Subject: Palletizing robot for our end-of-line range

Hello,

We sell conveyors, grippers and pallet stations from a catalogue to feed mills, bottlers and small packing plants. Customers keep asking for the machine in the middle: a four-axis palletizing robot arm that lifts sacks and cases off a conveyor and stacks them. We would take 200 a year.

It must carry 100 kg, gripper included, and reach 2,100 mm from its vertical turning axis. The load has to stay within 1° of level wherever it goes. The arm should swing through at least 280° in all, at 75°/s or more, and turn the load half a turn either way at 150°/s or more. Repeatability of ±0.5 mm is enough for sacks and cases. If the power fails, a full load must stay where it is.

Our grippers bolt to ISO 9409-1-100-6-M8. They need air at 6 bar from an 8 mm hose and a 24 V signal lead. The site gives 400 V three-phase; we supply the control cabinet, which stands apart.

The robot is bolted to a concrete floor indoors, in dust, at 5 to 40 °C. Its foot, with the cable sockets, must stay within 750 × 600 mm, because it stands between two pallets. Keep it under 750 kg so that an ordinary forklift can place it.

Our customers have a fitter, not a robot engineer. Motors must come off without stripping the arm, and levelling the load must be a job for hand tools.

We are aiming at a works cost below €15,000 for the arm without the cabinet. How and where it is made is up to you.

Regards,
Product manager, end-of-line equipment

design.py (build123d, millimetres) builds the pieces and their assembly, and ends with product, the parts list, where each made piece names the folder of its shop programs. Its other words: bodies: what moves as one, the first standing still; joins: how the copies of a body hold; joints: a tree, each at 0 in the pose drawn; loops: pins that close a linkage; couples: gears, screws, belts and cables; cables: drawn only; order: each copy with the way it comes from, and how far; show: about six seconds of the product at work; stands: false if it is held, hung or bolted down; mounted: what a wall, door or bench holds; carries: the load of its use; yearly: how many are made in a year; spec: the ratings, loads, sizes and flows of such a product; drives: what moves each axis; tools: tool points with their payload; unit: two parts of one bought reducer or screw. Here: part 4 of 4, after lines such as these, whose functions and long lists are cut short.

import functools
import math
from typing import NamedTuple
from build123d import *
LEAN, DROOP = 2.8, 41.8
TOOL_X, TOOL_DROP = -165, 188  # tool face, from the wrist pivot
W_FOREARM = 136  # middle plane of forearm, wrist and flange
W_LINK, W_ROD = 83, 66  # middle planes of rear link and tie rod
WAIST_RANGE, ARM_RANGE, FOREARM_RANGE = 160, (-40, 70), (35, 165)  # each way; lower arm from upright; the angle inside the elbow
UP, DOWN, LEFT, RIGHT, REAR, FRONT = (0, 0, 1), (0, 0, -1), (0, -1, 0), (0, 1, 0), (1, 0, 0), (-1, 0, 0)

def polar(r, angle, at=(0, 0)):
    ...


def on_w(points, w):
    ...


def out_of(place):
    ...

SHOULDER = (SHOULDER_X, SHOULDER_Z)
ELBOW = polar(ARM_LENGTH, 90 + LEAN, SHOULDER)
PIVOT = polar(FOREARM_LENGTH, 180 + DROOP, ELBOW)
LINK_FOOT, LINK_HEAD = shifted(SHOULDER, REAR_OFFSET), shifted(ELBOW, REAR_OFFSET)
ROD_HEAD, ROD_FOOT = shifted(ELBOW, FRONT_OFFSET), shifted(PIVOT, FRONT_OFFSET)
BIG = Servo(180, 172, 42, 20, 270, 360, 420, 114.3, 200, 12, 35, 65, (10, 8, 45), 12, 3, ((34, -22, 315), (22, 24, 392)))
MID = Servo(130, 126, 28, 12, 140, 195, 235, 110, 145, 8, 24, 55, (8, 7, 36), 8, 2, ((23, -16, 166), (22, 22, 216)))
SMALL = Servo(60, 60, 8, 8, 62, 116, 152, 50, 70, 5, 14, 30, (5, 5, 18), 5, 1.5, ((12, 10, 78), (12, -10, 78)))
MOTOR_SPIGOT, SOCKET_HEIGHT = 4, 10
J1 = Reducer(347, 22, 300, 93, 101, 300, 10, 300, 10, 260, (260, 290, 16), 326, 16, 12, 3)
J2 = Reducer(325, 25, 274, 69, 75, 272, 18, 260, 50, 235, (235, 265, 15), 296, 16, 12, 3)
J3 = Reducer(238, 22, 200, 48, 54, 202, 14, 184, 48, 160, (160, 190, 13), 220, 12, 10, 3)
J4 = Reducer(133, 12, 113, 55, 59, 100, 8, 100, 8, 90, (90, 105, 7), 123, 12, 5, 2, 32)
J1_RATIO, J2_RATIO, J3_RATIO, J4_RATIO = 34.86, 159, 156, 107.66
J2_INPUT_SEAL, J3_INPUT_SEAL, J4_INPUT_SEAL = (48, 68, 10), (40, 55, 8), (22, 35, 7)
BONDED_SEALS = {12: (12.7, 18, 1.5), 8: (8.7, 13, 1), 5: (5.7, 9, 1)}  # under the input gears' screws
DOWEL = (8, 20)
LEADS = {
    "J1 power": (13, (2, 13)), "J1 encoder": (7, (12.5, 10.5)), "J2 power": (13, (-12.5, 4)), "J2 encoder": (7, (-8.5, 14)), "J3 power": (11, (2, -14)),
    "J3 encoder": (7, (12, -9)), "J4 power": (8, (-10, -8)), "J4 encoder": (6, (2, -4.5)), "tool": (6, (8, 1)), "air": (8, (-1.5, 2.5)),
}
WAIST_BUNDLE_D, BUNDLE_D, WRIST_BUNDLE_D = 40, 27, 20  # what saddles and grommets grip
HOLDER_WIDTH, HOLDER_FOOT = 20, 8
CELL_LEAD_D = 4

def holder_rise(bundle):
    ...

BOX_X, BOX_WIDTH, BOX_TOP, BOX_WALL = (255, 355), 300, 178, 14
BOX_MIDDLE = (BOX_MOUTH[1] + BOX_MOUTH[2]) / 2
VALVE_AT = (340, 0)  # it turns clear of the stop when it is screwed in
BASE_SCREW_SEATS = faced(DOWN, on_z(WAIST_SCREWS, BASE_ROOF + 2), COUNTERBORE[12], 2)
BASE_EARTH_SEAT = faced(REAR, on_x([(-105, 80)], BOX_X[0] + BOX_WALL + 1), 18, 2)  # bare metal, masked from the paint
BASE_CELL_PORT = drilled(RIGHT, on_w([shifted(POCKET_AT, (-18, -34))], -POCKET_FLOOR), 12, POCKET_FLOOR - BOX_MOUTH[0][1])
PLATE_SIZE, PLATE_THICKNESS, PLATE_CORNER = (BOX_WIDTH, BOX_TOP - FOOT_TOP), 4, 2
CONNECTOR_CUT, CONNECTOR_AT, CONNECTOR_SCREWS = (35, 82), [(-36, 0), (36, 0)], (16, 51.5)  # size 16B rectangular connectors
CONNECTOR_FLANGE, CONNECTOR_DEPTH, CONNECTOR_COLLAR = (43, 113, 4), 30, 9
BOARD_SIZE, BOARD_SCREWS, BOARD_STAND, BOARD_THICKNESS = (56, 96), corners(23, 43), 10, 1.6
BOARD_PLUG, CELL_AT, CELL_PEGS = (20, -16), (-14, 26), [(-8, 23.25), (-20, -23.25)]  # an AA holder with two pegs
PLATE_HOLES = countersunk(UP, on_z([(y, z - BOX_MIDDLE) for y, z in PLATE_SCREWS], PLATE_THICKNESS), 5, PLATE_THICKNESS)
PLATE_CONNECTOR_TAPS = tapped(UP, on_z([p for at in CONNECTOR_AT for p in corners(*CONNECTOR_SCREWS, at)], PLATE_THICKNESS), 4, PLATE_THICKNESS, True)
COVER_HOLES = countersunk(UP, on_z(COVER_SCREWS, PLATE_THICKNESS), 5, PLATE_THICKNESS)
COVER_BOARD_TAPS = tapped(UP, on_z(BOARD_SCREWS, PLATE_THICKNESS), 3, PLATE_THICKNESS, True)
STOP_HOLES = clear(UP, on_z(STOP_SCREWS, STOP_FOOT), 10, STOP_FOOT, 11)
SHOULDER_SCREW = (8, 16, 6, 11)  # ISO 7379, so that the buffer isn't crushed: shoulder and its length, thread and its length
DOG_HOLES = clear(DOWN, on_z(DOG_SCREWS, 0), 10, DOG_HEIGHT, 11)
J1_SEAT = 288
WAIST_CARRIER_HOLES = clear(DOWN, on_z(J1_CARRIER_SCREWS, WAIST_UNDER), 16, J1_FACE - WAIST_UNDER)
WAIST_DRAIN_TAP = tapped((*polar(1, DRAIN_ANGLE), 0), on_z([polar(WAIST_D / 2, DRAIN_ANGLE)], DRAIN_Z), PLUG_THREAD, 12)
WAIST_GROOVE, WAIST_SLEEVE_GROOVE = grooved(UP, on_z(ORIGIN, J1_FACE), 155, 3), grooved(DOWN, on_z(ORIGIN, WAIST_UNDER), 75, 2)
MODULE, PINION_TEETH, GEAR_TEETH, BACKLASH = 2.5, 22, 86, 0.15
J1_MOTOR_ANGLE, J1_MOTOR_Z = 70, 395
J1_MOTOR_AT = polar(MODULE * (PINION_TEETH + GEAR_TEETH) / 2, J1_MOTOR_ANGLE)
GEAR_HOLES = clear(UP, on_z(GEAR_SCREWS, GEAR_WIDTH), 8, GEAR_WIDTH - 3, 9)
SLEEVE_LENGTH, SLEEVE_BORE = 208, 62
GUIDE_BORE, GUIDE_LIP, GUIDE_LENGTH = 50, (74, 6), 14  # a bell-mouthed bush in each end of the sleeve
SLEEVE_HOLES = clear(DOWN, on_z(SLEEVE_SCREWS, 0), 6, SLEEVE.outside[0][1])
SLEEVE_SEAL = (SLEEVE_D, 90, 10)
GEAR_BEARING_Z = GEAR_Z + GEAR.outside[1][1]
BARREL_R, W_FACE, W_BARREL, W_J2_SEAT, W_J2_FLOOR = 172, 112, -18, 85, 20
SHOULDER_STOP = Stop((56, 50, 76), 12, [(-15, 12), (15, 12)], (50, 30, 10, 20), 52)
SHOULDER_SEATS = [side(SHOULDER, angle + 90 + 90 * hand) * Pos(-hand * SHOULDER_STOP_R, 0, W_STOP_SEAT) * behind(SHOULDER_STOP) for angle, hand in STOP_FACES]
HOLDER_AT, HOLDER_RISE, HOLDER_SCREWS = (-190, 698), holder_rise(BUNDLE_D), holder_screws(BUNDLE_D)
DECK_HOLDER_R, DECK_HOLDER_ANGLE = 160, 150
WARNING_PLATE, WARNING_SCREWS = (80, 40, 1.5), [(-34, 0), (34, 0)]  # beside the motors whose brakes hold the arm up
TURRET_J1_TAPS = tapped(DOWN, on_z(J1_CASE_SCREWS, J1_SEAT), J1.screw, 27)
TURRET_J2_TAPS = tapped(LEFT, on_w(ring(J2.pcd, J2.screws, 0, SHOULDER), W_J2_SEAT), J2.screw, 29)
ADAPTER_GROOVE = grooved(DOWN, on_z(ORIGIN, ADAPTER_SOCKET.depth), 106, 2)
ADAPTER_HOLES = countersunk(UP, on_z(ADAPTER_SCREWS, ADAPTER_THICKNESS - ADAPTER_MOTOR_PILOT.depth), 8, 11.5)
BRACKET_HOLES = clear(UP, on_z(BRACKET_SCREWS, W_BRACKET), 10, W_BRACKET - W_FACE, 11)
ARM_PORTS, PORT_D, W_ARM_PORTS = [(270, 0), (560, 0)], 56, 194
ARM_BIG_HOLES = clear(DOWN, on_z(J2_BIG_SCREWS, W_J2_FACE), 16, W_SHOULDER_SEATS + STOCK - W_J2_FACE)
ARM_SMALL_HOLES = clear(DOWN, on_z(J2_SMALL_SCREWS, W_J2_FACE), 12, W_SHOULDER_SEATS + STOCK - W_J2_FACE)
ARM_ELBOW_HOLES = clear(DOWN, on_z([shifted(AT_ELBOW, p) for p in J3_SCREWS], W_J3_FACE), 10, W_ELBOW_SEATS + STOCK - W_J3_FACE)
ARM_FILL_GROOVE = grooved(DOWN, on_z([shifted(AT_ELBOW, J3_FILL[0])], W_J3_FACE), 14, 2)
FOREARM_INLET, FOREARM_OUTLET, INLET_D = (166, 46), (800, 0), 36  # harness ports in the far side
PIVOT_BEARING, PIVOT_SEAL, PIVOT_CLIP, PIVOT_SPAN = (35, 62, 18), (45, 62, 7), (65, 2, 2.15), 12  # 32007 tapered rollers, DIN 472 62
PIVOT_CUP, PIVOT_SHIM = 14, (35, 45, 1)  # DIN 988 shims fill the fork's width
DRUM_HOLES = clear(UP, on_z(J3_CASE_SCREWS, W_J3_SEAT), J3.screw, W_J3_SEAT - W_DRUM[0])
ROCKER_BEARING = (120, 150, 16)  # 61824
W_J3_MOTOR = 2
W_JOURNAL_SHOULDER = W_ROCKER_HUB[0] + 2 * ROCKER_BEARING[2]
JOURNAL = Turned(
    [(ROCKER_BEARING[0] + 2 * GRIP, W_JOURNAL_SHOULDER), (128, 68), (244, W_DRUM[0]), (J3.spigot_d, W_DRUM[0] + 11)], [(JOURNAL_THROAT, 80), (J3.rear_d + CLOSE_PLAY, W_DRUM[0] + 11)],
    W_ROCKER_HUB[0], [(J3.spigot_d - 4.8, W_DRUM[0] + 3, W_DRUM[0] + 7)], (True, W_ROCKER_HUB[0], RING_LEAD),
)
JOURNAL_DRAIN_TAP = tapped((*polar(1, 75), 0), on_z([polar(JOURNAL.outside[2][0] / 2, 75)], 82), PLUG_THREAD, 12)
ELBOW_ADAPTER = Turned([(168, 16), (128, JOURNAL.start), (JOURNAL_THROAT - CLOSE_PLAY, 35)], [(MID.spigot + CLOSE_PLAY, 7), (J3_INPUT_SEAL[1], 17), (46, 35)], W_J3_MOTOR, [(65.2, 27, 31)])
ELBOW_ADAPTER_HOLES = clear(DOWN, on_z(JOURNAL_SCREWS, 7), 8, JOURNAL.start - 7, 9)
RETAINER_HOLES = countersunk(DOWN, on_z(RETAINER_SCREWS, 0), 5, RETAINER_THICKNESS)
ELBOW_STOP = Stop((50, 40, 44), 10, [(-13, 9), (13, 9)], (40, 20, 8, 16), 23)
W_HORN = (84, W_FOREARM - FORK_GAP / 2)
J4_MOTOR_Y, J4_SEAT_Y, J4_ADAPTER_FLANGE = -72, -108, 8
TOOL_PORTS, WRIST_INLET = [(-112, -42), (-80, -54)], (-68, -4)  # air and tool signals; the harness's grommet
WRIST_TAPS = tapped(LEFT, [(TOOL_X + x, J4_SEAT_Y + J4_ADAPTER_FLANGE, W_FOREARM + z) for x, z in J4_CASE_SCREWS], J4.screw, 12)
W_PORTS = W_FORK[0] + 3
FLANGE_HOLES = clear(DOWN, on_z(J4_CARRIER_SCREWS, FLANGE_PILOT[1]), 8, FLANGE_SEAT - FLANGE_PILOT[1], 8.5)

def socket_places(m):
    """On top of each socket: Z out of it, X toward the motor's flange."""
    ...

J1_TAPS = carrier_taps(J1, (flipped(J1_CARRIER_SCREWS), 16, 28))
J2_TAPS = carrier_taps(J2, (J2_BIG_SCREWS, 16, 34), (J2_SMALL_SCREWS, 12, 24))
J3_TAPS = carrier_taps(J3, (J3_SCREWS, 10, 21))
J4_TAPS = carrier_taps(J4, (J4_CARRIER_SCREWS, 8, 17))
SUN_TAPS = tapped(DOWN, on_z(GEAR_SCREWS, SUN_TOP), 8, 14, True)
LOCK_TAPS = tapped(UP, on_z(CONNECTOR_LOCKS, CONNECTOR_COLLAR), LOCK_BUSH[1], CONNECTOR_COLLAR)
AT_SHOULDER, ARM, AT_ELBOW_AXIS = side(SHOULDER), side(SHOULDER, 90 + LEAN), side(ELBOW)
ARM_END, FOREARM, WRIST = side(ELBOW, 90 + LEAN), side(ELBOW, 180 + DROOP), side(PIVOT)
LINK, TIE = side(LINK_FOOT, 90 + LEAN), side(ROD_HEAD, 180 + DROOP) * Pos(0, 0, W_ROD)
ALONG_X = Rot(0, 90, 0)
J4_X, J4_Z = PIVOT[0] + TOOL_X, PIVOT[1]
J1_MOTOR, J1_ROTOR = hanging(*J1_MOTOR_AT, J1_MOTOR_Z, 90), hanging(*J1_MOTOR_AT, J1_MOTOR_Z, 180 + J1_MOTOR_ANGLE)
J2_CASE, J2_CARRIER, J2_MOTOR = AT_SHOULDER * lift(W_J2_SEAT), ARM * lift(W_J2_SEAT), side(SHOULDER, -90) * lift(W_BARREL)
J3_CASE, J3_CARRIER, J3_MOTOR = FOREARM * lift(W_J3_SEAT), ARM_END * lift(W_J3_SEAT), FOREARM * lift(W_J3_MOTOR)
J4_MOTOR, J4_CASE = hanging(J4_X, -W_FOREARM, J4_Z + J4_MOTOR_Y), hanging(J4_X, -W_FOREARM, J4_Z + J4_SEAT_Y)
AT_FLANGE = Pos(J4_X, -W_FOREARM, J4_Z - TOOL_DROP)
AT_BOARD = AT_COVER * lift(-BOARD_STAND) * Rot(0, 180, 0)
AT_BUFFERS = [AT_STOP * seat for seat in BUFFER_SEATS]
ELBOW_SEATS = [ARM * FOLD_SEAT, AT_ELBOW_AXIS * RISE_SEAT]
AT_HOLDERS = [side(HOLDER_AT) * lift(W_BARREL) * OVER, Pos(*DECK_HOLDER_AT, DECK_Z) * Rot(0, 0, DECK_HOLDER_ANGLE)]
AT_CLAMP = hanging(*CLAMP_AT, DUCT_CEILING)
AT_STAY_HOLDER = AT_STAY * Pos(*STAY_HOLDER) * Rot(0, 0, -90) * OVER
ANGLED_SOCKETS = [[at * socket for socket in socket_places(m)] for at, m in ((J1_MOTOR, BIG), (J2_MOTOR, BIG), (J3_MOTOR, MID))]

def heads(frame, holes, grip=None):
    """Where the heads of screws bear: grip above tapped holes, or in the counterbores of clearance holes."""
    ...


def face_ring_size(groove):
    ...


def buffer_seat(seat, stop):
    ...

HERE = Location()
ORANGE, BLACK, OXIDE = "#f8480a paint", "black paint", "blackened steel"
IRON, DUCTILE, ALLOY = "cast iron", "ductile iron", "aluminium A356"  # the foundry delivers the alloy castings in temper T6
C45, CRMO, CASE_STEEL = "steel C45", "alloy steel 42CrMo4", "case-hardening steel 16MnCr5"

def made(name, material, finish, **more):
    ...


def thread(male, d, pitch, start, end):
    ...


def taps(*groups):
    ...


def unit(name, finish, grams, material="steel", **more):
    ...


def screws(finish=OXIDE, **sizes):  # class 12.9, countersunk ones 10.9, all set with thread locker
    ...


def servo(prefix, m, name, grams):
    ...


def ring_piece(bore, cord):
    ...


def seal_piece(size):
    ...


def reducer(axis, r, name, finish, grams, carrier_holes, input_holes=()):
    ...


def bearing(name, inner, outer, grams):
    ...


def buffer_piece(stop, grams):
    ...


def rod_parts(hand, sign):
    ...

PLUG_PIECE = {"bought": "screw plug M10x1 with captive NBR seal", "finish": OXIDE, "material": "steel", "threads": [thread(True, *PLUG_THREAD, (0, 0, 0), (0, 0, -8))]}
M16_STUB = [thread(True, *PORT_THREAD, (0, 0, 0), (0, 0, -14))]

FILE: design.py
RUBBER = {"material": "rubber EPDM", "finish": "black rubber"}
DOWEL_PIECE = {"bought": "ISO2338 {}x{}".format(*DOWEL)}
BULKHEAD = "rectangular connector size 16B in an earthed rear-mounting housing with gasket and screw locking"
PIECES = {
    **made("Base", IRON, BLACK),
    **made("Connector plate", "mild steel S235", BLACK),
    **made("Battery cover", "mild steel S235", BLACK),
    **made("Battery board", "FR4", "green plastic"),
    **made("Stop block", C45, OXIDE),
    **made("Waist buffer", "TPU", "#e6dc14 plastic"),
    **made("Stop dog", "structural steel S355", OXIDE),
    **made("Waist housing", IRON, ORANGE),
    **made("Cable sleeve", C45, OXIDE),
    **made("Centre gear", CASE_STEEL, "steel"),
    **made("Pinion", CASE_STEEL, "steel"),
    **made("Motor adapter", "mild steel S235", OXIDE),
    **made("Turret", IRON, ORANGE),
    **made("Shoulder stop", C45, BLACK),
    **made("Forward stop", C45, ORANGE, folder="shoulder_stop"),
    **made("Elbow stop", C45, ORANGE),
    **made("Link bracket", DUCTILE, ORANGE),
    **made("Lower arm", ALLOY, ORANGE),
    **made("Shoulder plate", CRMO, ORANGE),
    **made("Elbow plate", CRMO, ORANGE),
    **made("Forearm", ALLOY, ORANGE),
    **made("Elbow journal", DUCTILE, ORANGE),
    **made("Elbow adapter", C45, OXIDE),
    **made("Cable stay", "mild steel S235", OXIDE),
    **made("Rocker retainer", "mild steel S235", OXIDE),
    **made("Rocker", DUCTILE, ORANGE),
    **made("Rear link", DUCTILE, ORANGE),
    **made("Tie rod", C45, ORANGE),
    **made("Link pin", CRMO, OXIDE),
    **made("Rod pin", CRMO, OXIDE),
    **made("Pin cap", C45, OXIDE),
    **made("Wrist housing", ALLOY, ORANGE),
    **made("Pivot shaft", CRMO, ORANGE),
    **made("Pivot cap", C45, ORANGE),
    **made("Pivot spacer", C45, "steel"),
    **made("Zeroing bar", "mild steel S235", OXIDE),
    **made("Wrist adapter", "aluminium 6061-T6", "black anodised aluminium"),
    **made("Tool flange", CRMO, OXIDE),
    **servo("Main", BIG, "AC servo motor, 180 frame, 400 V 5.5 kW, 35 Nm, 3000 rpm max, with 24 V 50 Nm brake, shaft seal, thermal protector and absolute encoder", (22000, 6000, 1200, 6800)),
    **servo("Elbow", MID, "AC servo motor, 130 frame, 400 V 3.3 kW, 10.5 Nm, 3000 rpm, with 24 V 16 Nm brake, thermal protector and absolute encoder", (9200, 2500, 600, 2700)),
    **servo("Wrist", SMALL, "AC servo motor, 60 frame, 400 V 0.6 kW, 1.9 Nm, 3000 rpm, with 24 V 2 Nm brake, thermal protector and absolute encoder", (1100, 450, 150, 350)),
    **reducer("J1", J1, f"hollow cycloidal reducer, size 200C, {J1_RATIO}:1, 1960 Nm", "steel", (21000, 33000, 1600), J1_TAPS, [SUN_TAPS]),
    **reducer("J2", J2, f"cycloidal reducer, size 500N, {J2_RATIO}:1, 4900 Nm", ORANGE, (20000, 36000, 1000), J2_TAPS),
    **reducer("J3", J3, f"cycloidal reducer, size 160N, {J3_RATIO}:1, 1600 Nm", ORANGE, (8000, 13500, 600), J3_TAPS),
    **reducer("J4", J4, f"cycloidal reducer, size 25N, {J4_RATIO}:1, 245 Nm", "steel", (1600, 2100, 100), J4_TAPS),
    **bearing("ball bearing 61817, 85 x 110 x 13", "Input bearing inner", "Input bearing outer", 270),
    **bearing("ball bearing 61817, 85 x 110 x 13", "Gear bearing inner", "Gear bearing outer", 270),
    **bearing("ball bearing 61824-2RS, 120 x 150 x 16", "Rocker bearing inner", "Rocker bearing outer", 650),
    **bearing("ball bearing 6005-2RS, 25 x 47 x 12", "Link bearing inner", "Link bearing outer", 80),
    **bearing("tapered roller bearing 32007, 35 x 62 x 18", "Pivot bearing cone", "Pivot bearing cup", 220),
    **rod_parts("Right-hand", 1),
    **rod_parts("Left-hand", -1),
    "Link circlip": {"bought": "circlip DIN 472 47 x 1.75", "material": "spring steel", "finish": OXIDE, "flexible": True},
    "Pivot circlip": {"bought": "circlip DIN 472 62 x 2", "material": "spring steel", "finish": OXIDE, "flexible": True},
    "Sleeve seal": seal_piece(SLEEVE_SEAL),
    "J2 input seal": seal_piece(J2_INPUT_SEAL),
    "J3 input seal": seal_piece(J3_INPUT_SEAL),
    "J4 input seal": seal_piece(J4_INPUT_SEAL),
    "Pivot seal": seal_piece(PIVOT_SEAL),
    "Journal ring": ring_piece(JOURNAL.grooves[0][0], 3),
    "Adapter ring": ring_piece(ELBOW_ADAPTER.grooves[0][0], 3),
    **{name: ring_piece(*face_ring_size(groove)) for name, groove in (("Waist ring", WAIST_GROOVE), ("Sleeve ring", WAIST_SLEEVE_GROOVE), ("Motor adapter ring", ADAPTER_GROOVE), ("Fill ring", ARM_FILL_GROOVE))},
    **{f"{axis} input washer": {"bought": "bonded sealing washer {} x {} x {}".format(*BONDED_SEALS[m.end_screw]), "finish": "zinc steel", "material": "steel"} for axis, m in (("J2", BIG), ("J3", MID), ("J4", SMALL))},
    "Pivot shim": unit("shim ring DIN 988 {} x {} x {}".format(*PIVOT_SHIM), "steel", 5),
    **{name: PLUG_PIECE for name in ("J1 fill plug", "J2 grease plug", "J4 grease plug")},
    "Drain plug": {**PLUG_PIECE, "bought": "taper screw plug DIN 906 M10x1, coated with sealant"},
    "Buffer screw": unit("shoulder screw ISO 7379 8 x 16, M6", OXIDE, 13, threads=[thread(True, SHOULDER_SCREW[2], 1, (0, 0, -SHOULDER_SCREW[1]), (0, 0, -SHOULDER_SCREW[1] - SHOULDER_SCREW[3]))]),
    "J3 fill plug": {**PLUG_PIECE, "finish": ORANGE},
    **{name: DOWEL_PIECE for name in ("Base dowel", "Dog dowel", "Bracket dowel")},
    **{name: unit("diamond locating pin {} x {} with collar, hardened, shank p6, head f7".format(*DOWEL), "steel", 7) for name in ("J1 dowel", "Arm dowel", "Flange dowel", "Dog diamond pin", "Bracket diamond pin")},
    "Shoulder buffer": buffer_piece(SHOULDER_STOP, 120),
    "Elbow buffer": buffer_piece(ELBOW_STOP, 60),
    "Power connector": unit(f"{BULKHEAD}, power insert 500 V 40 A with brake contacts", BLACK, 300, "aluminium", threads=taps(LOCK_TAPS)),
    "Signal connector": unit(f"{BULKHEAD}, signal insert 72 poles 10 A", BLACK, 280, "aluminium", threads=taps(LOCK_TAPS)),
    "Power plug": unit("angled motor power plug, keyed, 630 V 46 A with brake contacts", BLACK, 180, "zinc"),
    "Elbow power plug": unit("angled motor power plug M23, keyed, 630 V 30 A with brake contacts", BLACK, 90, "zinc"),
    "Encoder plug": unit("angled encoder plug, keyed, 10 poles", BLACK, 70, "zinc"),
    "Wrist power plug": unit("round plug M12, M-coded, 5 poles and earth, 630 V 8 A", "black plastic", 20, "PA6"),
    "Wrist encoder plug": unit("round plug M12, A-coded, 8 poles", "black plastic", 20, "PA6"),
    "Tool socket": unit("panel socket M12, 8 poles 24 V 2 A, M16x1.5 thread", "nickel", 25, "brass", threads=M16_STUB),
    "Tool air union": unit("push-in bulkhead union for 8 mm hose, M16x1.5 thread", "nickel", 25, "brass", threads=M16_STUB),
    "Air valve": unit("hand shut-off valve for 8 mm hose, 10 bar, M16x1.5 thread", "dark grey paint", 130, "aluminium", threads=M16_STUB),
    "Warning plate": unit("printed warning plate {} x {} x {}, text: prop or sling the arm first, the brake comes off with this motor".format(*WARNING_PLATE), "#e6dc14 paint", 13, "aluminium"),
    "Earth lug": {"bought": "ring terminal M6 for 6 mm2", "finish": "tin", "material": "copper"},
    "Earth washer": {"bought": "toothed lock washer DIN 6798 A 6.4", "finish": "zinc steel", "material": "spring steel"},
    **{name: unit(f"split harness clamp with rubber lining, for a bundle of {d}", "black plastic", grams, "PA6") for name, d, grams in (("Waist holder", WAIST_BUNDLE_D, 35), ("Harness holder", BUNDLE_D, 20), ("Elbow holder", WRIST_BUNDLE_D, 15))},
    "Arm grommet": {"bought": f"slit strain-relief grommet for a {PORT_D} hole and a bundle of {BUNDLE_D}", **RUBBER},
    **{name: {"bought": f"slit strain-relief grommet for a {INLET_D} hole and a bundle of {WRIST_BUNDLE_D}", **RUBBER} for name in ("Forearm grommet", "Wrist grommet")},
    "Battery grommet": {"bought": f"strain-relief grommet for a {BASE_CELL_PORT.d} hole and a lead of {CELL_LEAD_D}", **RUBBER},
    "Sleeve insert": {"bought": f"slit bell-mouth cable bush for a {SLEEVE_BORE} bore, {GUIDE_BORE} inside", "material": "PA6", "finish": "black plastic"},
    "Board spacer": unit("hexagon spacer M3 x 10, male and female", "brass", 2, "brass", threads=[thread(True, 3, 0.5, (0, 0, 0), (0, 0, -PLATE_THICKNESS)), thread(False, 3, 0.5, (0, 0, BOARD_STAND), (0, 0, BOARD_STAND - 7))]),
    **screws(
        Plate_screw="ISO10642 M5x14", Connector_screw="ISO4762 M4x8", Warning_plate_screw="ISO4762 M4x8", Board_screw="ISO4762 M3x6", Stop_block_screw="ISO4762 M10x30",
        Cover_screw="ISO10642 M5x14", Waist_holder_screw="ISO4762 M6x20", Stay_screw="ISO4762 M6x16", Zeroing_bar_screw="ISO10642 M5x18", Pivot_bolt="ISO4762 M10x130",
        Waist_screw="ISO4762 M12x50", J1_carrier_screw="ISO4762 M16x50", Sleeve_screw="ISO4762 M6x16", J1_case_screw="ISO4762 M12x45", Gear_screw="ISO4762 M8x20",
        Dog_screw="ISO4762 M10x60", Adapter_screw="ISO10642 M8x25", J1_motor_screw="ISO4762 M12x35", Pinion_screw="ISO4762 M12x35", J2_input_screw="ISO4762 M12x100",
        J2_motor_screw="ISO4762 M12x40", Shoulder_stop_screw="ISO4762 M12x90", Holder_screw="ISO4762 M6x20", Bracket_screw="ISO4762 M10x30",
        Shoulder_big_screw="ISO4762 M16x80", Shoulder_small_screw="ISO4762 M12x70", J3_input_screw="ISO4762 M8x120",
        Elbow_adapter_screw="ISO4762 M8x20", J3_motor_screw="ISO4762 M8x25", Retainer_screw="ISO10642 M5x16", Cap_screw="ISO10642 M10x30", Pivot_screw="ISO4762 M5x16",
        J4_motor_screw="ISO4762 M5x18", J4_input_screw="ISO4762 M5x55", J4_case_screw="ISO4762 M5x30", Flange_screw="ISO4762 M8x20",
    ),
    **screws("zinc steel", Elbow_screw="ISO4762 M10x55", Pin_screw="ISO10642 M4x16", Earth_screw="ISO4762 M6x12"),
    **screws(ORANGE, J2_case_screw="ISO4762 M12x50", J3_case_screw="ISO4762 M10x70", Forward_stop_screw="ISO4762 M12x90", Elbow_stop_screw="ISO4762 M10x55"),
}


def copies(name, count, first=1):
    return [f"{name}-{k}" for k in range(first, first + count)]


def ones(*names):
    return [f"{name}-1" for name in names]


def each(name, holes):
    return copies(name, len(holes.spots))


def motor(prefix, k=1):
    return [f"{prefix} {part}-{k}" for part in ("motor", "brake", "encoder")]


def pin_pair(prefix):
    return ones(f"{prefix} dowel", f"{prefix} diamond pin")


def pin_set(k):
    """The screws and the cap of the k-th link pivot."""
    return [*copies("Pin screw", 4, 4 * k - 3), f"Pin cap-{k}", f"Cap screw-{k}"]


def elbow_stop_set(k):
    return [f"Elbow stop-{k}", f"Elbow buffer-{k}", *copies("Elbow stop screw", 2, 2 * k - 1)]


BODIES = {
    "base": ["Base-1"],
    "turret": [
        *ones("Turret", "J1 reducer case", "J1 reducer seal", "J1 case ring", "Gear bearing outer", "Sleeve seal", "J1 fill plug", "Stop dog", "Motor adapter", "Motor adapter ring"),
        *ones("J2 reducer case", "J2 reducer seal", "J2 case ring", "J2 input seal", "Shoulder stop", "Forward stop", "Link bracket", "Link pin", "Warning plate"),
        *each("J1 case screw", TURRET_J1_TAPS), *each("J2 case screw", TURRET_J2_TAPS), *each("Adapter screw", ADAPTER_HOLES), *each("Bracket screw", BRACKET_HOLES),
        *motor("Main", 1), *motor("Main", 2), *copies("J1 motor screw", 4), *copies("J2 motor screw", 4), *each("Dog screw", DOG_HOLES), *copies("Holder screw", 4), *pin_set(1),
        *[copy for name in ("Main motor ring", "J2 grease plug", "Harness holder", "Power plug", "Encoder plug", "Link bearing inner") for copy in copies(name, 2)],
        *[copy for name in ("Shoulder stop screw", "Forward stop screw", "Shoulder buffer", "Warning plate screw") for copy in copies(name, 2)], *pin_pair("Dog"), *pin_pair("Bracket"),
    ],
    "centre gear": [*ones("Centre gear", "J1 reducer input", "Input bearing inner", "Gear bearing inner"), *each("Gear screw", GEAR_HOLES)],
    "J1 rotor": ones("Main rotor", "Main key", "Pinion", "Pinion screw"),
    "lower arm": [
        *ones("Lower arm", "J2 reducer carrier", "J3 reducer carrier", "J3 fill plug", "Fill ring"), *copies("Arm dowel", 2), *copies("Arm grommet", 2),
        *each("Shoulder big screw", ARM_BIG_HOLES), *each("Shoulder small screw", ARM_SMALL_HOLES), *each("Elbow screw", ARM_ELBOW_HOLES),
        *copies("Shoulder plate", 3), *copies("Elbow plate", 3), *elbow_stop_set(1),
    ],
    "J2 rotor": ["Main rotor-2", "Main key-2", *ones("J2 reducer input", "J2 input washer", "J2 input screw")],
    "forearm": [
        *ones("Forearm", "J3 reducer case", "J3 reducer seal", "J3 case ring", "Elbow journal", "Journal ring", "Elbow adapter", "Adapter ring", "J3 input seal", "Elbow motor ring"),
        *motor("Elbow"), "Drain plug-2", "Encoder plug-3", *each("J3 case screw", DRUM_HOLES), *each("Elbow adapter screw", ELBOW_ADAPTER_HOLES), *copies("J3 motor screw", 4),
        *ones("Elbow power plug", "Cable stay", "Elbow holder"), *copies("Stay screw", 4),
        *[copy for name in ("Forearm grommet", "Rocker bearing inner", "Pivot circlip", "Pivot bearing cup", "Pivot seal") for copy in copies(name, 2)],
    ],
    "J3 rotor": ones("Elbow rotor", "Elbow key", "J3 reducer input", "J3 input washer", "J3 input screw"),
    "rocker": [
        *ones("Rocker", "Rocker retainer", "Rod pin", "Right-hand rod ball"), "Link pin-2", *copies("Rocker bearing outer", 2), *each("Retainer screw", RETAINER_HOLES),
        *copies("Link bearing inner", 2, 3), *pin_set(2), *pin_set(3), *elbow_stop_set(2), "Warning plate-2", *copies("Warning plate screw", 2, 3),
    ],
    "rear link": ["Rear link-1", *copies("Link bearing outer", 4), *copies("Link circlip", 2)],
    "tie rod": ones("Tie rod", "Right-hand rod end", "Right-hand lock nut", "Left-hand rod end", "Left-hand lock nut"),
    "wrist": [
        *ones("Wrist housing", "Pivot shaft", "Pivot cap", "Tool air union", "Tool socket", "Wrist adapter", "J4 input seal", "Wrist motor ring", "J4 reducer case", "J4 reducer seal", "J4 case ring", "Left-hand rod ball"),
        *motor("Wrist"), *ones("Pivot shim", "Wrist power plug", "Wrist encoder plug"), "Rod pin-2", *pin_set(4), *copies("Pivot screw", 12), *copies("J4 motor screw", 4), *each("J4 case screw", WRIST_TAPS),
        *ones("Pivot spacer", "Pivot bolt", "Wrist grommet", "Zeroing bar"), *[copy for name in ("Pivot bearing cone", "J4 grease plug", "Zeroing bar screw") for copy in copies(name, 2)],
    ],
    "J4 rotor": ones("Wrist rotor", "Wrist key", "J4 reducer input", "J4 input washer", "J4 input screw"),
    "flange": [*ones("Tool flange", "J4 reducer carrier", "Flange dowel"), *each("Flange screw", FLANGE_HOLES)],
}

PRESSED = [
    ("Base dowel-1", "Base-1"), ("J1 dowel-1", "Waist housing-1"), ("Flange dowel-1", "Tool flange-1"), ("Battery grommet-1", "Base-1"), ("Wrist grommet-1", "Wrist housing-1"),
    *[(copy, "Cable sleeve-1") for copy in copies("Sleeve insert", 2)],
    *[(copy, "Turret-1") for copy in ("Sleeve seal-1", "J2 input seal-1", *pin_pair("Bracket"), *pin_pair("Dog"))],
    *[(copy, "Lower arm-1") for copy in copies("Arm dowel", 2) + copies("Arm grommet", 2)],
    *[(copy, "Forearm-1") for copy in (*copies("Forearm grommet", 2), *copies("Pivot bearing cup", 2), *copies("Pivot seal", 2))],
    *[(f"{axis} reducer seal-1", f"{axis} reducer case-1") for axis in ("J1", "J2", "J3", "J4")],
    ("Input bearing inner-1", "J1 reducer input-1"), ("Gear bearing inner-1", "Centre gear-1"),
    ("J3 input seal-1", "Elbow adapter-1"), ("J4 input seal-1", "Wrist adapter-1"),
    *[(copy, "Elbow journal-1") for copy in copies("Rocker bearing inner", 2)],
    *[(copy, "Rocker-1") for copy in copies("Rocker bearing outer", 2)],
    *[(copy, "Rear link-1") for copy in copies("Link bearing outer", 4)],
    *[(f"Link bearing inner-{k}", f"Link pin-{(k + 1) // 2}") for k in (1, 2, 3, 4)],
    *[(copy, "Pivot shaft-1") for copy in copies("Pivot bearing cone", 2)],
]
PLUGGED = [
    ("Power plug-1", "Main brake-1"), ("Power plug-2", "Main brake-2"), ("Elbow power plug-1", "Elbow brake-1"),
    *[(f"Encoder plug-{k}", encoder) for k, encoder in enumerate(("Main encoder-1", "Main encoder-2", "Elbow encoder-1"), 1)],
    *[(copy, "Wrist brake-1") for copy in ones("Wrist power plug", "Wrist encoder plug")],
]
CLIPPED = [*[(copy, "Rear link-1") for copy in copies("Link circlip", 2)], *[(copy, "Forearm-1") for copy in copies("Pivot circlip", 2)]]


def hinge(name, on, moves, at, axis, **more):
    return {"name": name, "type": "hinge", "on": on, "moves": moves, "at": list(at), "axis": list(axis), **more}


def level(at, w):
    return on_w([at], w)[0]


J4_AXIS = (J4_X, -W_FOREARM, J4_Z + J4_SEAT_Y)
ELBOW_ANGLE = 90 + LEAN - DROOP
JOINTS = [
    hinge("J1", "base", "turret", (0, 0, J1_SEAT), UP, range=[-WAIST_RANGE, WAIST_RANGE]),
    hinge("J2", "turret", "lower arm", level(SHOULDER, W_FACE), LEFT, range=[a - LEAN for a in ARM_RANGE], after={"J3": 0}),
    hinge("J3", "lower arm", "forearm", level(ELBOW, W_FOREARM), RIGHT, range=[a - ELBOW_ANGLE for a in FOREARM_RANGE], after={"J2": 60}),
    hinge("wrist pivot", "forearm", "wrist", level(PIVOT, W_FOREARM), LEFT),
    hinge("J4", "wrist", "flange", J4_AXIS, UP, range=[-360, 360]),
    hinge("rocker pivot", "forearm", "rocker", level(ELBOW, W_JOURNAL_SHOULDER - ROCKER_BEARING[2]), LEFT),
    hinge("link foot", "turret", "rear link", level(LINK_FOOT, W_LINK), LEFT),
    hinge("rod head", "rocker", "tie rod", level(ROD_HEAD, W_ROD), LEFT),  # both rod ends are ball joints that work as hinges
    hinge("centre gear", "turret", "centre gear", (0, 0, GEAR_BEARING_Z), UP),
    hinge("J1 rotor", "turret", "J1 rotor", (*J1_MOTOR_AT, J1_MOTOR_Z), UP),
    hinge("J2 rotor", "turret", "J2 rotor", level(SHOULDER, W_BARREL), LEFT),
    hinge("J3 rotor", "forearm", "J3 rotor", level(ELBOW, W_J3_MOTOR), LEFT),
    hinge("J4 rotor", "wrist", "J4 rotor", (J4_X, -W_FOREARM, J4_Z + J4_MOTOR_Y), UP),
]


def put(names, way=None, travel=60, **more):
    return {"put": [names] if isinstance(names, str) else list(names), **({"from": list(way), "travel": travel} if way else {}), **more}


def group(name, *steps):
    return {"group": name, "steps": list(steps)}


def back(way):
    return [-v for v in way]


def reducer_group(axis, out, *more):
    """A reducer with its seal and O-ring; out is the way that its output faces."""
    return group(f"{axis} reducer", put(ones(f"{axis} reducer case", f"{axis} reducer carrier")), put(f"{axis} reducer seal-1", out), put(f"{axis} case ring-1", back(out)), *more)


def motor_group(axis, prefix, k, frame, rotor_frame, gear, *fasteners):
    """A motor with its O-ring, key and input gear."""
    out = out_of(frame)
    return group(
        f"{axis} motor", put([*motor(prefix, k), f"{prefix} rotor-{k}"]), put(f"{prefix} motor ring-{k}", out, 80),
        put(f"{prefix} key-{k}", out_of(rotor_frame * ALONG_X), 20), put(gear, out, 80), *[put(copy, out, 130) for copy in fasteners],
    )


def pivot_steps(k, pin, way):
    """A flanged pin goes in from way, and its cap from the other side."""
    return [put(pin, way, 90), put(copies("Pin screw", 4, 4 * k - 3), way, 20), put(f"Pin cap-{k}", back(way), 20), put(f"Cap screw-{k}", back(way), 35)]


def stop_steps(block, fasteners, buffer, seat, stop):
    """A stop is screwed down, and its buffer screwed in."""
    return [put(block, out_of(seat), 30), put(fasteners, out_of(seat), 100), put(buffer, out_of(buffer_seat(seat, stop)), 25)]


def elbow_stop_steps(k):
    block, buffer, *fasteners = elbow_stop_set(k)
    return stop_steps(block, fasteners, buffer, ELBOW_SEATS[k - 1], ELBOW_STOP)


def races(name, k, parts=("inner", "outer")):
    return [f"{name} {part}-{k}" for part in parts]


ALONG_ROD = out_of(TIE * ALONG_X)
ORDER = [
    put("Base-1"),
    put("Base dowel-1", UP),
    group("J1 input", put("J1 reducer input-1"), put(races("Input bearing", 1), DOWN)),
    group("centre gear", put("Centre gear-1"), put("@J1 input", DOWN), put(each("Gear screw", GEAR_HOLES), UP), put(races("Gear bearing", 1), UP)),
    reducer_group("J1", DOWN, put("@centre gear", UP, 80)),
    group("waist housing", put("Waist housing-1"), put("J1 dowel-1", UP, 80), put("Waist ring-1", UP, 80), put("Sleeve ring-1", DOWN), put("Drain plug-1", WAIST_DRAIN_TAP.way)),
    group(
        "turret", put("Turret-1"), put("Sleeve seal-1", DOWN, 120), put("@J1 reducer", DOWN, 120), put(each("J1 case screw", TURRET_J1_TAPS), DOWN),
        put("@waist housing", DOWN, 80), put(each("J1 carrier screw", WAIST_CARRIER_HOLES), DOWN), put("Cable sleeve-1", DOWN, 220), put(each("Sleeve screw", SLEEVE_HOLES), DOWN),
        put("Sleeve insert-1", DOWN, 30), put("Sleeve insert-2", UP, 30), put(pin_pair("Dog"), DOWN), put("Stop dog-1", DOWN, 100), put(each("Dog screw", DOG_HOLES), DOWN, 80), put("J1 fill plug-1", UP, 20),
    ),
    put("@turret", UP, 100),
    put(each("Waist screw", BASE_SCREW_SEATS), DOWN),
    put("Waist holder-1", DOWN, 140),
    put(copies("Waist holder screw", 2), DOWN),
    put("Harness holder-2", UP),
    put(copies("Holder screw", 2, 3), UP),
    put("Motor adapter ring-1", UP, 30),
    put("Motor adapter-1", UP, 30),
    put(each("Adapter screw", ADAPTER_HOLES), UP, 30),
    reducer_group("J2", LEFT),
    put("@J2 reducer", LEFT, 120),
    put(each("J2 case screw", TURRET_J2_TAPS), LEFT),
    put("J2 input seal-1", RIGHT),
    put(copies("J2 grease plug", 2), RIGHT, 20),
    put("Harness holder-1", RIGHT),
    put(copies("Holder screw", 2), RIGHT),
    put("Warning plate-1", RIGHT),
    put(copies("Warning plate screw", 2), RIGHT),
    motor_group("J2", "Main", 2, J2_MOTOR, J2_MOTOR, "J2 reducer input-1", "J2 input washer-1", "J2 input screw-1"),
    put("@J2 motor", RIGHT, 220),
    put(copies("J2 motor screw", 4), RIGHT, 420),
    *stop_steps("Shoulder stop-1", copies("Shoulder stop screw", 2), "Shoulder buffer-1", SHOULDER_SEATS[0], SHOULDER_STOP),
    *stop_steps("Forward stop-1", copies("Forward stop screw", 2), "Shoulder buffer-2", SHOULDER_SEATS[1], SHOULDER_STOP),
    put(pin_pair("Bracket"), LEFT),
    put("Link bracket-1", LEFT),
    put(each("Bracket screw", BRACKET_HOLES), LEFT),
    group("lower arm", put("Lower arm-1"), put(copies("Arm dowel", 2), RIGHT), put(copies("Arm grommet", 2), RIGHT), put("Fill ring-1", RIGHT), put("J3 fill plug-1", LEFT), *elbow_stop_steps(1)),
    put("@lower arm", LEFT, 80),
    put(copies("Shoulder plate", 3), LEFT, 160),
    put(each("Shoulder big screw", ARM_BIG_HOLES), LEFT, 160),
    put(each("Shoulder small screw", ARM_SMALL_HOLES), LEFT, 160),
    reducer_group("J3", LEFT),
    group("journal", put("Elbow journal-1"), put("Journal ring-1", LEFT), put("Drain plug-2", out_of(heads(FOREARM, JOURNAL_DRAIN_TAP)[0]))),
    group("rocker", put("Rocker-1"), put(races("Rocker bearing", 1), RIGHT), put(races("Rocker bearing", 2), RIGHT), put("Rocker retainer-1", RIGHT), put(each("Retainer screw", RETAINER_HOLES), RIGHT), *elbow_stop_steps(2), put("Warning plate-2", RIGHT), put(copies("Warning plate screw", 2, 3), RIGHT)),
    group("elbow adapter", put("Elbow adapter-1"), put("Adapter ring-1", LEFT), put("J3 input seal-1", RIGHT)),
    motor_group("J3", "Elbow", 1, J3_MOTOR, J3_MOTOR, "J3 reducer input-1", "J3 input washer-1", "J3 input screw-1"),
    group(
        "forearm", put("Forearm-1"), put(copies("Forearm grommet", 2), RIGHT), put("@J3 reducer", LEFT, 110), put("@journal", RIGHT), put(each("J3 case screw", DRUM_HOLES), LEFT, 100),
        put("@rocker", RIGHT), put("@elbow adapter", RIGHT), put(each("Elbow adapter screw", ELBOW_ADAPTER_HOLES), RIGHT),
        put("Cable stay-1", RIGHT), put(copies("Stay screw", 2), RIGHT), put("Elbow holder-1", RIGHT), put(copies("Stay screw", 2, 3), RIGHT), put("@J3 motor", RIGHT, 180), put(copies("J3 motor screw", 4), RIGHT, 240),
        put("Pivot circlip-1", LEFT), put("Pivot spacer-1", RIGHT), put("Pivot circlip-2", RIGHT),
        *[step for k, way in ((1, LEFT), (2, RIGHT)) for step in (put(races("Pivot bearing", k, ("cone", "cup")), way), put(f"Pivot seal-{k}", way))],
    ),
    put("@forearm", RIGHT, 60),
    put(copies("Elbow plate", 3), LEFT, 100),
    put(each("Elbow screw", ARM_ELBOW_HOLES), LEFT, 100),
    reducer_group("J4", DOWN),
    motor_group("J4", "Wrist", 1, J4_MOTOR, J4_MOTOR, "J4 reducer input-1", "J4 input washer-1", "J4 input screw-1"),
    group("J4 drive", put("Wrist adapter-1"), put("J4 input seal-1", UP), put(copies("J4 grease plug", 2), UP), put("@J4 motor", UP, 100), put(copies("J4 motor screw", 4), UP, 170), put("@J4 reducer", DOWN)),
    group("flange", put("Tool flange-1"), put("Flange dowel-1", UP)),
    group(
        "wrist", put("Wrist housing-1"), put("@J4 drive", DOWN, 240), put(each("J4 case screw", WRIST_TAPS), DOWN), put("@flange", DOWN), put(each("Flange screw", FLANGE_HOLES), DOWN),
        put(ones("Tool air union", "Tool socket", "Wrist grommet", "Zeroing bar"), RIGHT), put(copies("Zeroing bar screw", 2), RIGHT), put(ones("Wrist power plug", "Wrist encoder plug"), REAR, 30),
    ),
    put("@wrist", ALONG_ROD, 140),
    put("Pivot shaft-1", RIGHT, 160),
    put(copies("Pivot screw", 6), RIGHT),
    put("Pivot shim-1", LEFT, 70),
    put("Pivot cap-1", LEFT, 70),
    put("Pivot bolt-1", RIGHT, 150),
    put(copies("Pivot screw", 6, 7), LEFT),
    group("rear link", put("Rear link-1"), *[put(races("Link bearing", k), LEFT) for k in (1, 2, 3, 4)], put(copies("Link circlip", 2), LEFT)),
    put("@rear link", REAR, 150),
    *pivot_steps(1, "Link pin-1", LEFT),
    *pivot_steps(2, "Link pin-2", RIGHT),
    motor_group("J1", "Main", 1, J1_MOTOR, J1_ROTOR, "Pinion-1", "Pinion screw-1"),
    put("@J1 motor", UP, 400),
    put(copies("J1 motor screw", 4), UP, 420),
    group(
        "tie rod", put("Tie rod-1"), put("Right-hand lock nut-1", back(ALONG_ROD)), put(ones("Right-hand rod end", "Right-hand rod ball"), back(ALONG_ROD)),
        put("Left-hand lock nut-1", ALONG_ROD), put(ones("Left-hand rod end", "Left-hand rod ball"), ALONG_ROD),
    ),
    put("@tie rod", UP, 150),
    *pivot_steps(3, "Rod pin-1", RIGHT),
    *pivot_steps(4, "Rod pin-2", LEFT),
    *[put([power, f"Encoder plug-{k + 1}"], out_of(ANGLED_SOCKETS[k][0]), 30) for k, power in enumerate((*copies("Power plug", 2), "Elbow power plug-1"))],
    put("Stop block-1", UP),
    put(each("Stop block screw", STOP_HOLES), UP, 80),
    *[step for k, way in enumerate(map(out_of, AT_BUFFERS), 1) for step in (put(f"Waist buffer-{k}", way), put(copies("Buffer screw", 2, 2 * k - 1), way))],
    put("Air valve-1", UP),
    put("Earth washer-1", REAR, 100),
    put("Earth lug-1", REAR, 100),
    put("Earth screw-1", REAR, 100),
    group("connector plate", put("Connector plate-1"), put(ones("Power connector", "Signal connector"), FRONT), put(each("Connector screw", PLATE_CONNECTOR_TAPS), FRONT)),
    put("@connector plate", REAR),
    put(each("Plate screw", PLATE_HOLES), REAR),
    put("Battery grommet-1", RIGHT),
    group("battery", put("Battery cover-1"), put(each("Board spacer", COVER_BOARD_TAPS), LEFT), put("Battery board-1", LEFT), put(copies("Board screw", 4), LEFT)),
    put("@battery", RIGHT),
    put(each("Cover screw", COVER_HOLES), RIGHT),
]


def way(body, frame, *points):
    """Points of a cable way, each a place and a direction in a link's frame."""
    return [(body, (frame * Pos(at)).position, ((frame * Pos(along)).position - frame.position).normalized()) for at, along in points]

def lane(bundle, across, place):
    """One cable's own line in a bundle."""
    across, before, points = Vector(across), bundle[0][2], []
    for body, at, along in bundle:
        across = (across - (before + along) * (across.dot(along) / (1 + before.dot(along)))).normalized()
        points.append((body, at + across * place[0] + along.cross(across) * place[1], along))
        before = along
    return points


def into_plug(body, motor_frame, m, k, straight):
    """The straight run into a motor's angled power (0) or encoder (1) plug."""
    d = m.sockets[k][0]
    return way(body, motor_frame * socket_places(m)[k], *[((x, 0, 11 + d / 2), FRONT) for x in (d + straight, d)])


def from_connector(k, y, z):
    return way("base", HERE, ((BOX_X[1] - CONNECTOR_DEPTH, CONNECTOR_AT[k][0] + y, BOX_MIDDLE + z), FRONT))


def over_the_deck(*place):
    return lane(DECK_WAY, (*polar(1, DECK_HOLDER_ANGLE - 90), 0), place)


def along_the_arm(*place):
    return lane(ARM_WAY, REAR, place)


def to_the_elbow(across):
    return lane(ELBOW_LOOP[::-1], Plane(AT_STAY_HOLDER).y_dir, (across, 0))[::-1]


def along_the_forearm(*place):
    """Laid from the wrist back to the lower arm."""
    return lane((WRIST_LOOP + FOREARM_WAY)[::-1], FRONT, place)[::-1]


def into_wrist_plug(k):
    w = W_FOREARM + SMALL.sockets[k][1]
    return way("wrist", WRIST, ((TOOL_X + SMALL.body / 2 + SOCKET_HEIGHT + 20, J4_MOTOR_Y + SMALL.sockets[k][2], w), FRONT))


def into_tool_port(k):
    """Over an arch in the fork, and back out through the far cheek."""
    (x, y), (u, v) = TOOL_PORTS[k], WRIST_INLET
    return way("wrist", WRIST, (((x + u) / 2, (y + v) / 2, W_HORN[1] + 27), (x - u, y - v, 0)), ((x, y, W_HORN[1]), DOWN), ((x, y, W_PORTS + 14), DOWN))


def cable(d, *stretches, finish="black rubber"):
    return {"d": d, "finish": finish, "through": [[body, [round(v, 1) for v in at], [round(v, 3) for v in along]] for stretch in stretches for body, at, along in stretch]}


def lead(name, start, *stretches):
    """One lead of the harness: from its start, up the waist, and on."""
    d, place = LEADS[name]
    return cable(d, start, lane(WAIST_WAY[::-1], REAR, place)[::-1], *stretches)


# The harness of torsion-rated leads runs inside base, waist, lower arm and forearm, clamped on each side of a slack loop at
# each joint. The waist's loop is a spiral in the cone and the length of the sleeve: 1.2 m from clamp to clamp, 135 degrees a metre.
# The wrist's is a U on the far side, from one grommet to another
WAIST_WAY = [
    *way("base", AT_CLAMP, *[((x, 0, holder_rise(WAIST_BUNDLE_D)), FRONT) for x in (60, -HOLDER_WIDTH / 2)]),
    *way("base", HERE, *[((x, y, z), (*polar(1, heading), 0)) for x, y, z, heading in ((102, 60, 94, 90), (30, 132, 88, 180), (-134, -40, 76, 270), (-68, -128, 70, 0), (0, -60, 70, 90))]),
    *way("base", HERE, ((0, 0, 130), UP), ((0, 0, 170), UP)),
    *way("turret", HERE, ((0, 0, 346), UP)),
]
DECK_WAY = way("turret", AT_HOLDERS[1], *[((x, 0, z), REAR) for x, z in ((-96, 52), (-10, HOLDER_RISE), (10, HOLDER_RISE))])
HOLDER_Y = HOLDER_RISE - W_BARREL
ARM_WAY = [
    *way("turret", HERE, ((-40, 12, 446), (-1, 0.8, 1.7)), ((-80, HOLDER_Y, 540), UP), ((-84, HOLDER_Y, 620), (-0.1, 0, 1))),
    *way("turret", HERE, *[((HOLDER_AT[0] + x, HOLDER_Y, HOLDER_AT[1]), FRONT) for x in (22, -30)], ((-360, 26, 790), (-0.15, -0.5, 1))),
    *way("lower arm", ARM, ((300, 60, 75), (-0.2, -0.8, 1)), ((*ARM_PORTS[0], 180), UP), ((*ARM_PORTS[0], 212), UP), ((326, 0, 268), REAR), ((504, 0, 268), REAR), ((*ARM_PORTS[1], 212), DOWN), ((*ARM_PORTS[1], 180), DOWN)),
]
ELBOW_LOOP = [
    *way("lower arm", ARM, ((505, 10, 95), (-1, 0.2, -1)), ((430, 50, -30), (-0.2, 0.3, -1)), ((510, 62, -112), (1, -0.3, 0)), ((612, 6, -58), (1, -0.45, 0.55))),
    *way("forearm", AT_STAY_HOLDER, *[((s * HOLDER_WIDTH / 2, 0, holder_rise(WRIST_BUNDLE_D)), REAR) for s in (-1, 1)]),
]
WRIST_LOOP = way("lower arm", ARM, ((500, -18, 125), (-1, 0, -0.3)), ((412, 28, 90), (0, 1, -0.5)), ((520, 80, 68), REAR))
FOREARM_WAY = way(
    "forearm", FOREARM, ((FOREARM_INLET[0], 90, 56), LEFT), ((*FOREARM_INLET, 100), UP), ((*FOREARM_INLET, 110), UP), ((FOREARM_INLET[0] + 36, 50, 143), (1, 0.15, 0)),
    ((300, 50, W_FOREARM), (1, -0.05, 0)), ((738, 23, 143), (1, -0.1, 0)), ((*FOREARM_OUTLET, 110), DOWN), ((*FOREARM_OUTLET, 96), DOWN),
    ((FOREARM_OUTLET[0] + 88, 18, 14), (1, 0.4, 0)),
) + way("wrist", WRIST, ((*WRIST_INLET, W_PORTS - 6), UP), ((*WRIST_INLET, W_HORN[1]), UP))
CELL_PORT = BASE_CELL_PORT.spots[0]
# Supplies come from the controller's cabinet through the two connectors in the rear plate:
#   400 V from four servo drives (J1, J2: 13 A, 39 A peak; J3: 7 A, 21 A peak; J4: 1.5 A, 4.5 A peak), each on its own power cable;
#   24 V, 4 A from the four brake outputs, on a pair in each power cable (J1, J2: 1.3 A; J3: 0.9 A; J4: 0.3 A);
#   5 V, 0.6 A from the drives' encoder inputs, one cable to each encoder;
#   3.6 V, 0.2 mA from the cell on the battery board, which keeps the encoders' turn counts, on a pair in each encoder cable;
#   24 V, 2 A and six signals from the controller's I/O to the tool socket; air at 6 bar through the valve to the tool union.
# The stop buttons on pendant and cabinet cut the drives and the brake supply, so that the brakes close.
CABLES = [
    lead("J1 power", from_connector(0, 0, 26), over_the_deck(6.7, 0), way("turret", HERE, ((-134, 208, 424), (1, 1, 0.7))), into_plug("turret", J1_MOTOR, BIG, 0, 70)),  # 4 x 2.5 + 2 x 1 mm2
    lead("J1 encoder", from_connector(1, 0, 30), over_the_deck(0, -8.3), way("turret", HERE, ((-116, 190, 432), (1, 1, 0.7))), into_plug("turret", J1_MOTOR, BIG, 1, 140)),
    lead("J2 power", from_connector(0, 0, 9), over_the_deck(-6.7, 0), into_plug("turret", J2_MOTOR, BIG, 0, 30)),  # 4 x 2.5 + 2 x 1 mm2
    lead("J2 encoder", from_connector(1, 0, 18), over_the_deck(0, 8.3), into_plug("turret", J2_MOTOR, BIG, 1, 60)),
    lead("J3 power", from_connector(0, 0, -7), along_the_arm(0, -7), to_the_elbow(3.8), into_plug("forearm", J3_MOTOR, MID, 0, 20)),  # 4 x 1.5 + 2 x 0.75 mm2
    lead("J3 encoder", from_connector(1, 0, 6), along_the_arm(9, -2), to_the_elbow(-5.8), into_plug("forearm", J3_MOTOR, MID, 1, 100)),
    lead("J4 power", from_connector(0, 0, -20), along_the_arm(-9, -1), along_the_forearm(-4, 4), into_wrist_plug(0)),  # 4 x 0.75 + 2 x 0.5 mm2
    lead("J4 encoder", from_connector(1, 0, -6), along_the_arm(0, 2), along_the_forearm(-4, -4), into_wrist_plug(1)),
    lead("tool", from_connector(1, 0, -18), along_the_arm(6, 7), along_the_forearm(4, -4), into_tool_port(1)),
    lead("air", way("base", HERE, ((*VALVE_AT, BOX_TOP - 14), DOWN)), along_the_arm(-4, 8), along_the_forearm(4, 4), into_tool_port(0)),
    cable(  # battery lead; its loop lets the cover be lifted out
        CELL_LEAD_D, way("base", AT_BOARD, ((*BOARD_PLUG, 9), UP), ((BOARD_PLUG[0], BOARD_PLUG[1] + 18, 27), RIGHT), ((0, 42, 27), FRONT), ((-18, -14, 23), LEFT)),
        way("base", Pos(CELL_PORT), ((0, 2, 0), LEFT), ((0, -14, 0), LEFT)), way("base", HERE, ((BOX_X[1] - CONNECTOR_DEPTH, CONNECTOR_AT[1][0], BOX_MIDDLE - 30), REAR)),
    ),
    cable(  # earth, 6 mm2; its loop lets the plate be laid down
        4, from_connector(0, 0, -32), way("base", HERE, ((302, -70, 66), LEFT), ((326, -110, 114), UP), ((302, -108, 144), FRONT)),
        way("base", Pos(BASE_EARTH_SEAT.spots[0]), ((6, 0, 36), DOWN), ((4, 0, 6), DOWN)), finish="green plastic",
    ),
]


def move(seconds, *angles):
    return {"move": dict(zip(("J1", "J2", "J3", "J4"), angles)), "seconds": seconds}


product = {
    "name": "Four-axis palletizing robot, 100 kg",
    "yearly": 200,
    "pieces": PIECES,
    "bodies": BODIES,
    "joins": [[a, b, "press"] for a, b in PRESSED + PLUGGED] + [[a, b, "snap"] for a, b in CLIPPED],
    "joints": JOINTS,
    "loops": [
        {"between": ["rear link", "rocker"], "at": list(level(LINK_HEAD, W_LINK)), "axis": list(LEFT)},
        {"between": ["tie rod", "wrist"], "at": list(level(ROD_FOOT, W_ROD)), "axis": list(LEFT)},
    ],
    "couples": [
        {"follows": "centre gear", "drive": "J1", "ratio": -J1_RATIO, "between": ones("J1 reducer input", "J1 reducer carrier"), "unit": True},
        {"follows": "J1 rotor", "drive": "centre gear", "ratio": -GEAR_TEETH / PINION_TEETH, "between": ones("Pinion", "Centre gear")},
        *[{"follows": f"{axis} rotor", "drive": axis, "ratio": ratio, "between": ones(f"{axis} reducer input", f"{axis} reducer carrier"), "unit": True} for axis, ratio in (("J2", J2_RATIO), ("J3", J3_RATIO), ("J4", J4_RATIO))],
    ],
    # Rated torque is the lower of the reducer's and of motor x ratio x 0.8; the peak is what the drive is set to allow. Work asks about
    # 4500 Nm of J2, which tilts the waist's bearing with 5300 of its 8820; an emergency stop at the peak, with 11900 of a momentary 17640.
    "drives": [
        {"joint": "J1", "by": ["Main motor-1", "Main rotor-1"], "rated": 1960, "peak": 4900, "speed": 85, "brake": True},
        {"joint": "J2", "by": ["Main motor-2", "Main rotor-2"], "rated": 4450, "peak": 11100, "speed": 80, "brake": True},
        {"joint": "J3", "by": ["Elbow motor-1", "Elbow rotor-1"], "rated": 1310, "peak": 3900, "speed": 85, "brake": True},
        {"joint": "J4", "by": ["Wrist motor-1", "Wrist rotor-1"], "rated": 163, "peak": 490, "speed": 165, "brake": True},
    ],
    "tools": [{"on": "Tool flange-1", "at": list(AT_FLANGE.position), "payload_kg": 100}],
    "carries": [{"on": ["Tool flange-1"], "newtons": 981}],
    "cables": CABLES,
    "order": ORDER,
    "show": [move(1.0, -35, 28, 12, 0), move(0.9, -35, -8, 18, 0), move(1.8, 110, 10, 40, 200), move(1.0, 110, 52, 62, 200), move(0.9, 110, 5, 30, 200), move(1.5, 0, 0, 0, 0)],
    "stands": False,
    "mounted": ["Base-1"],
    "spec": {"grams": 650000, "volts": 400, "mates": [["Tool flange-1", "PCD 100"]]},
}
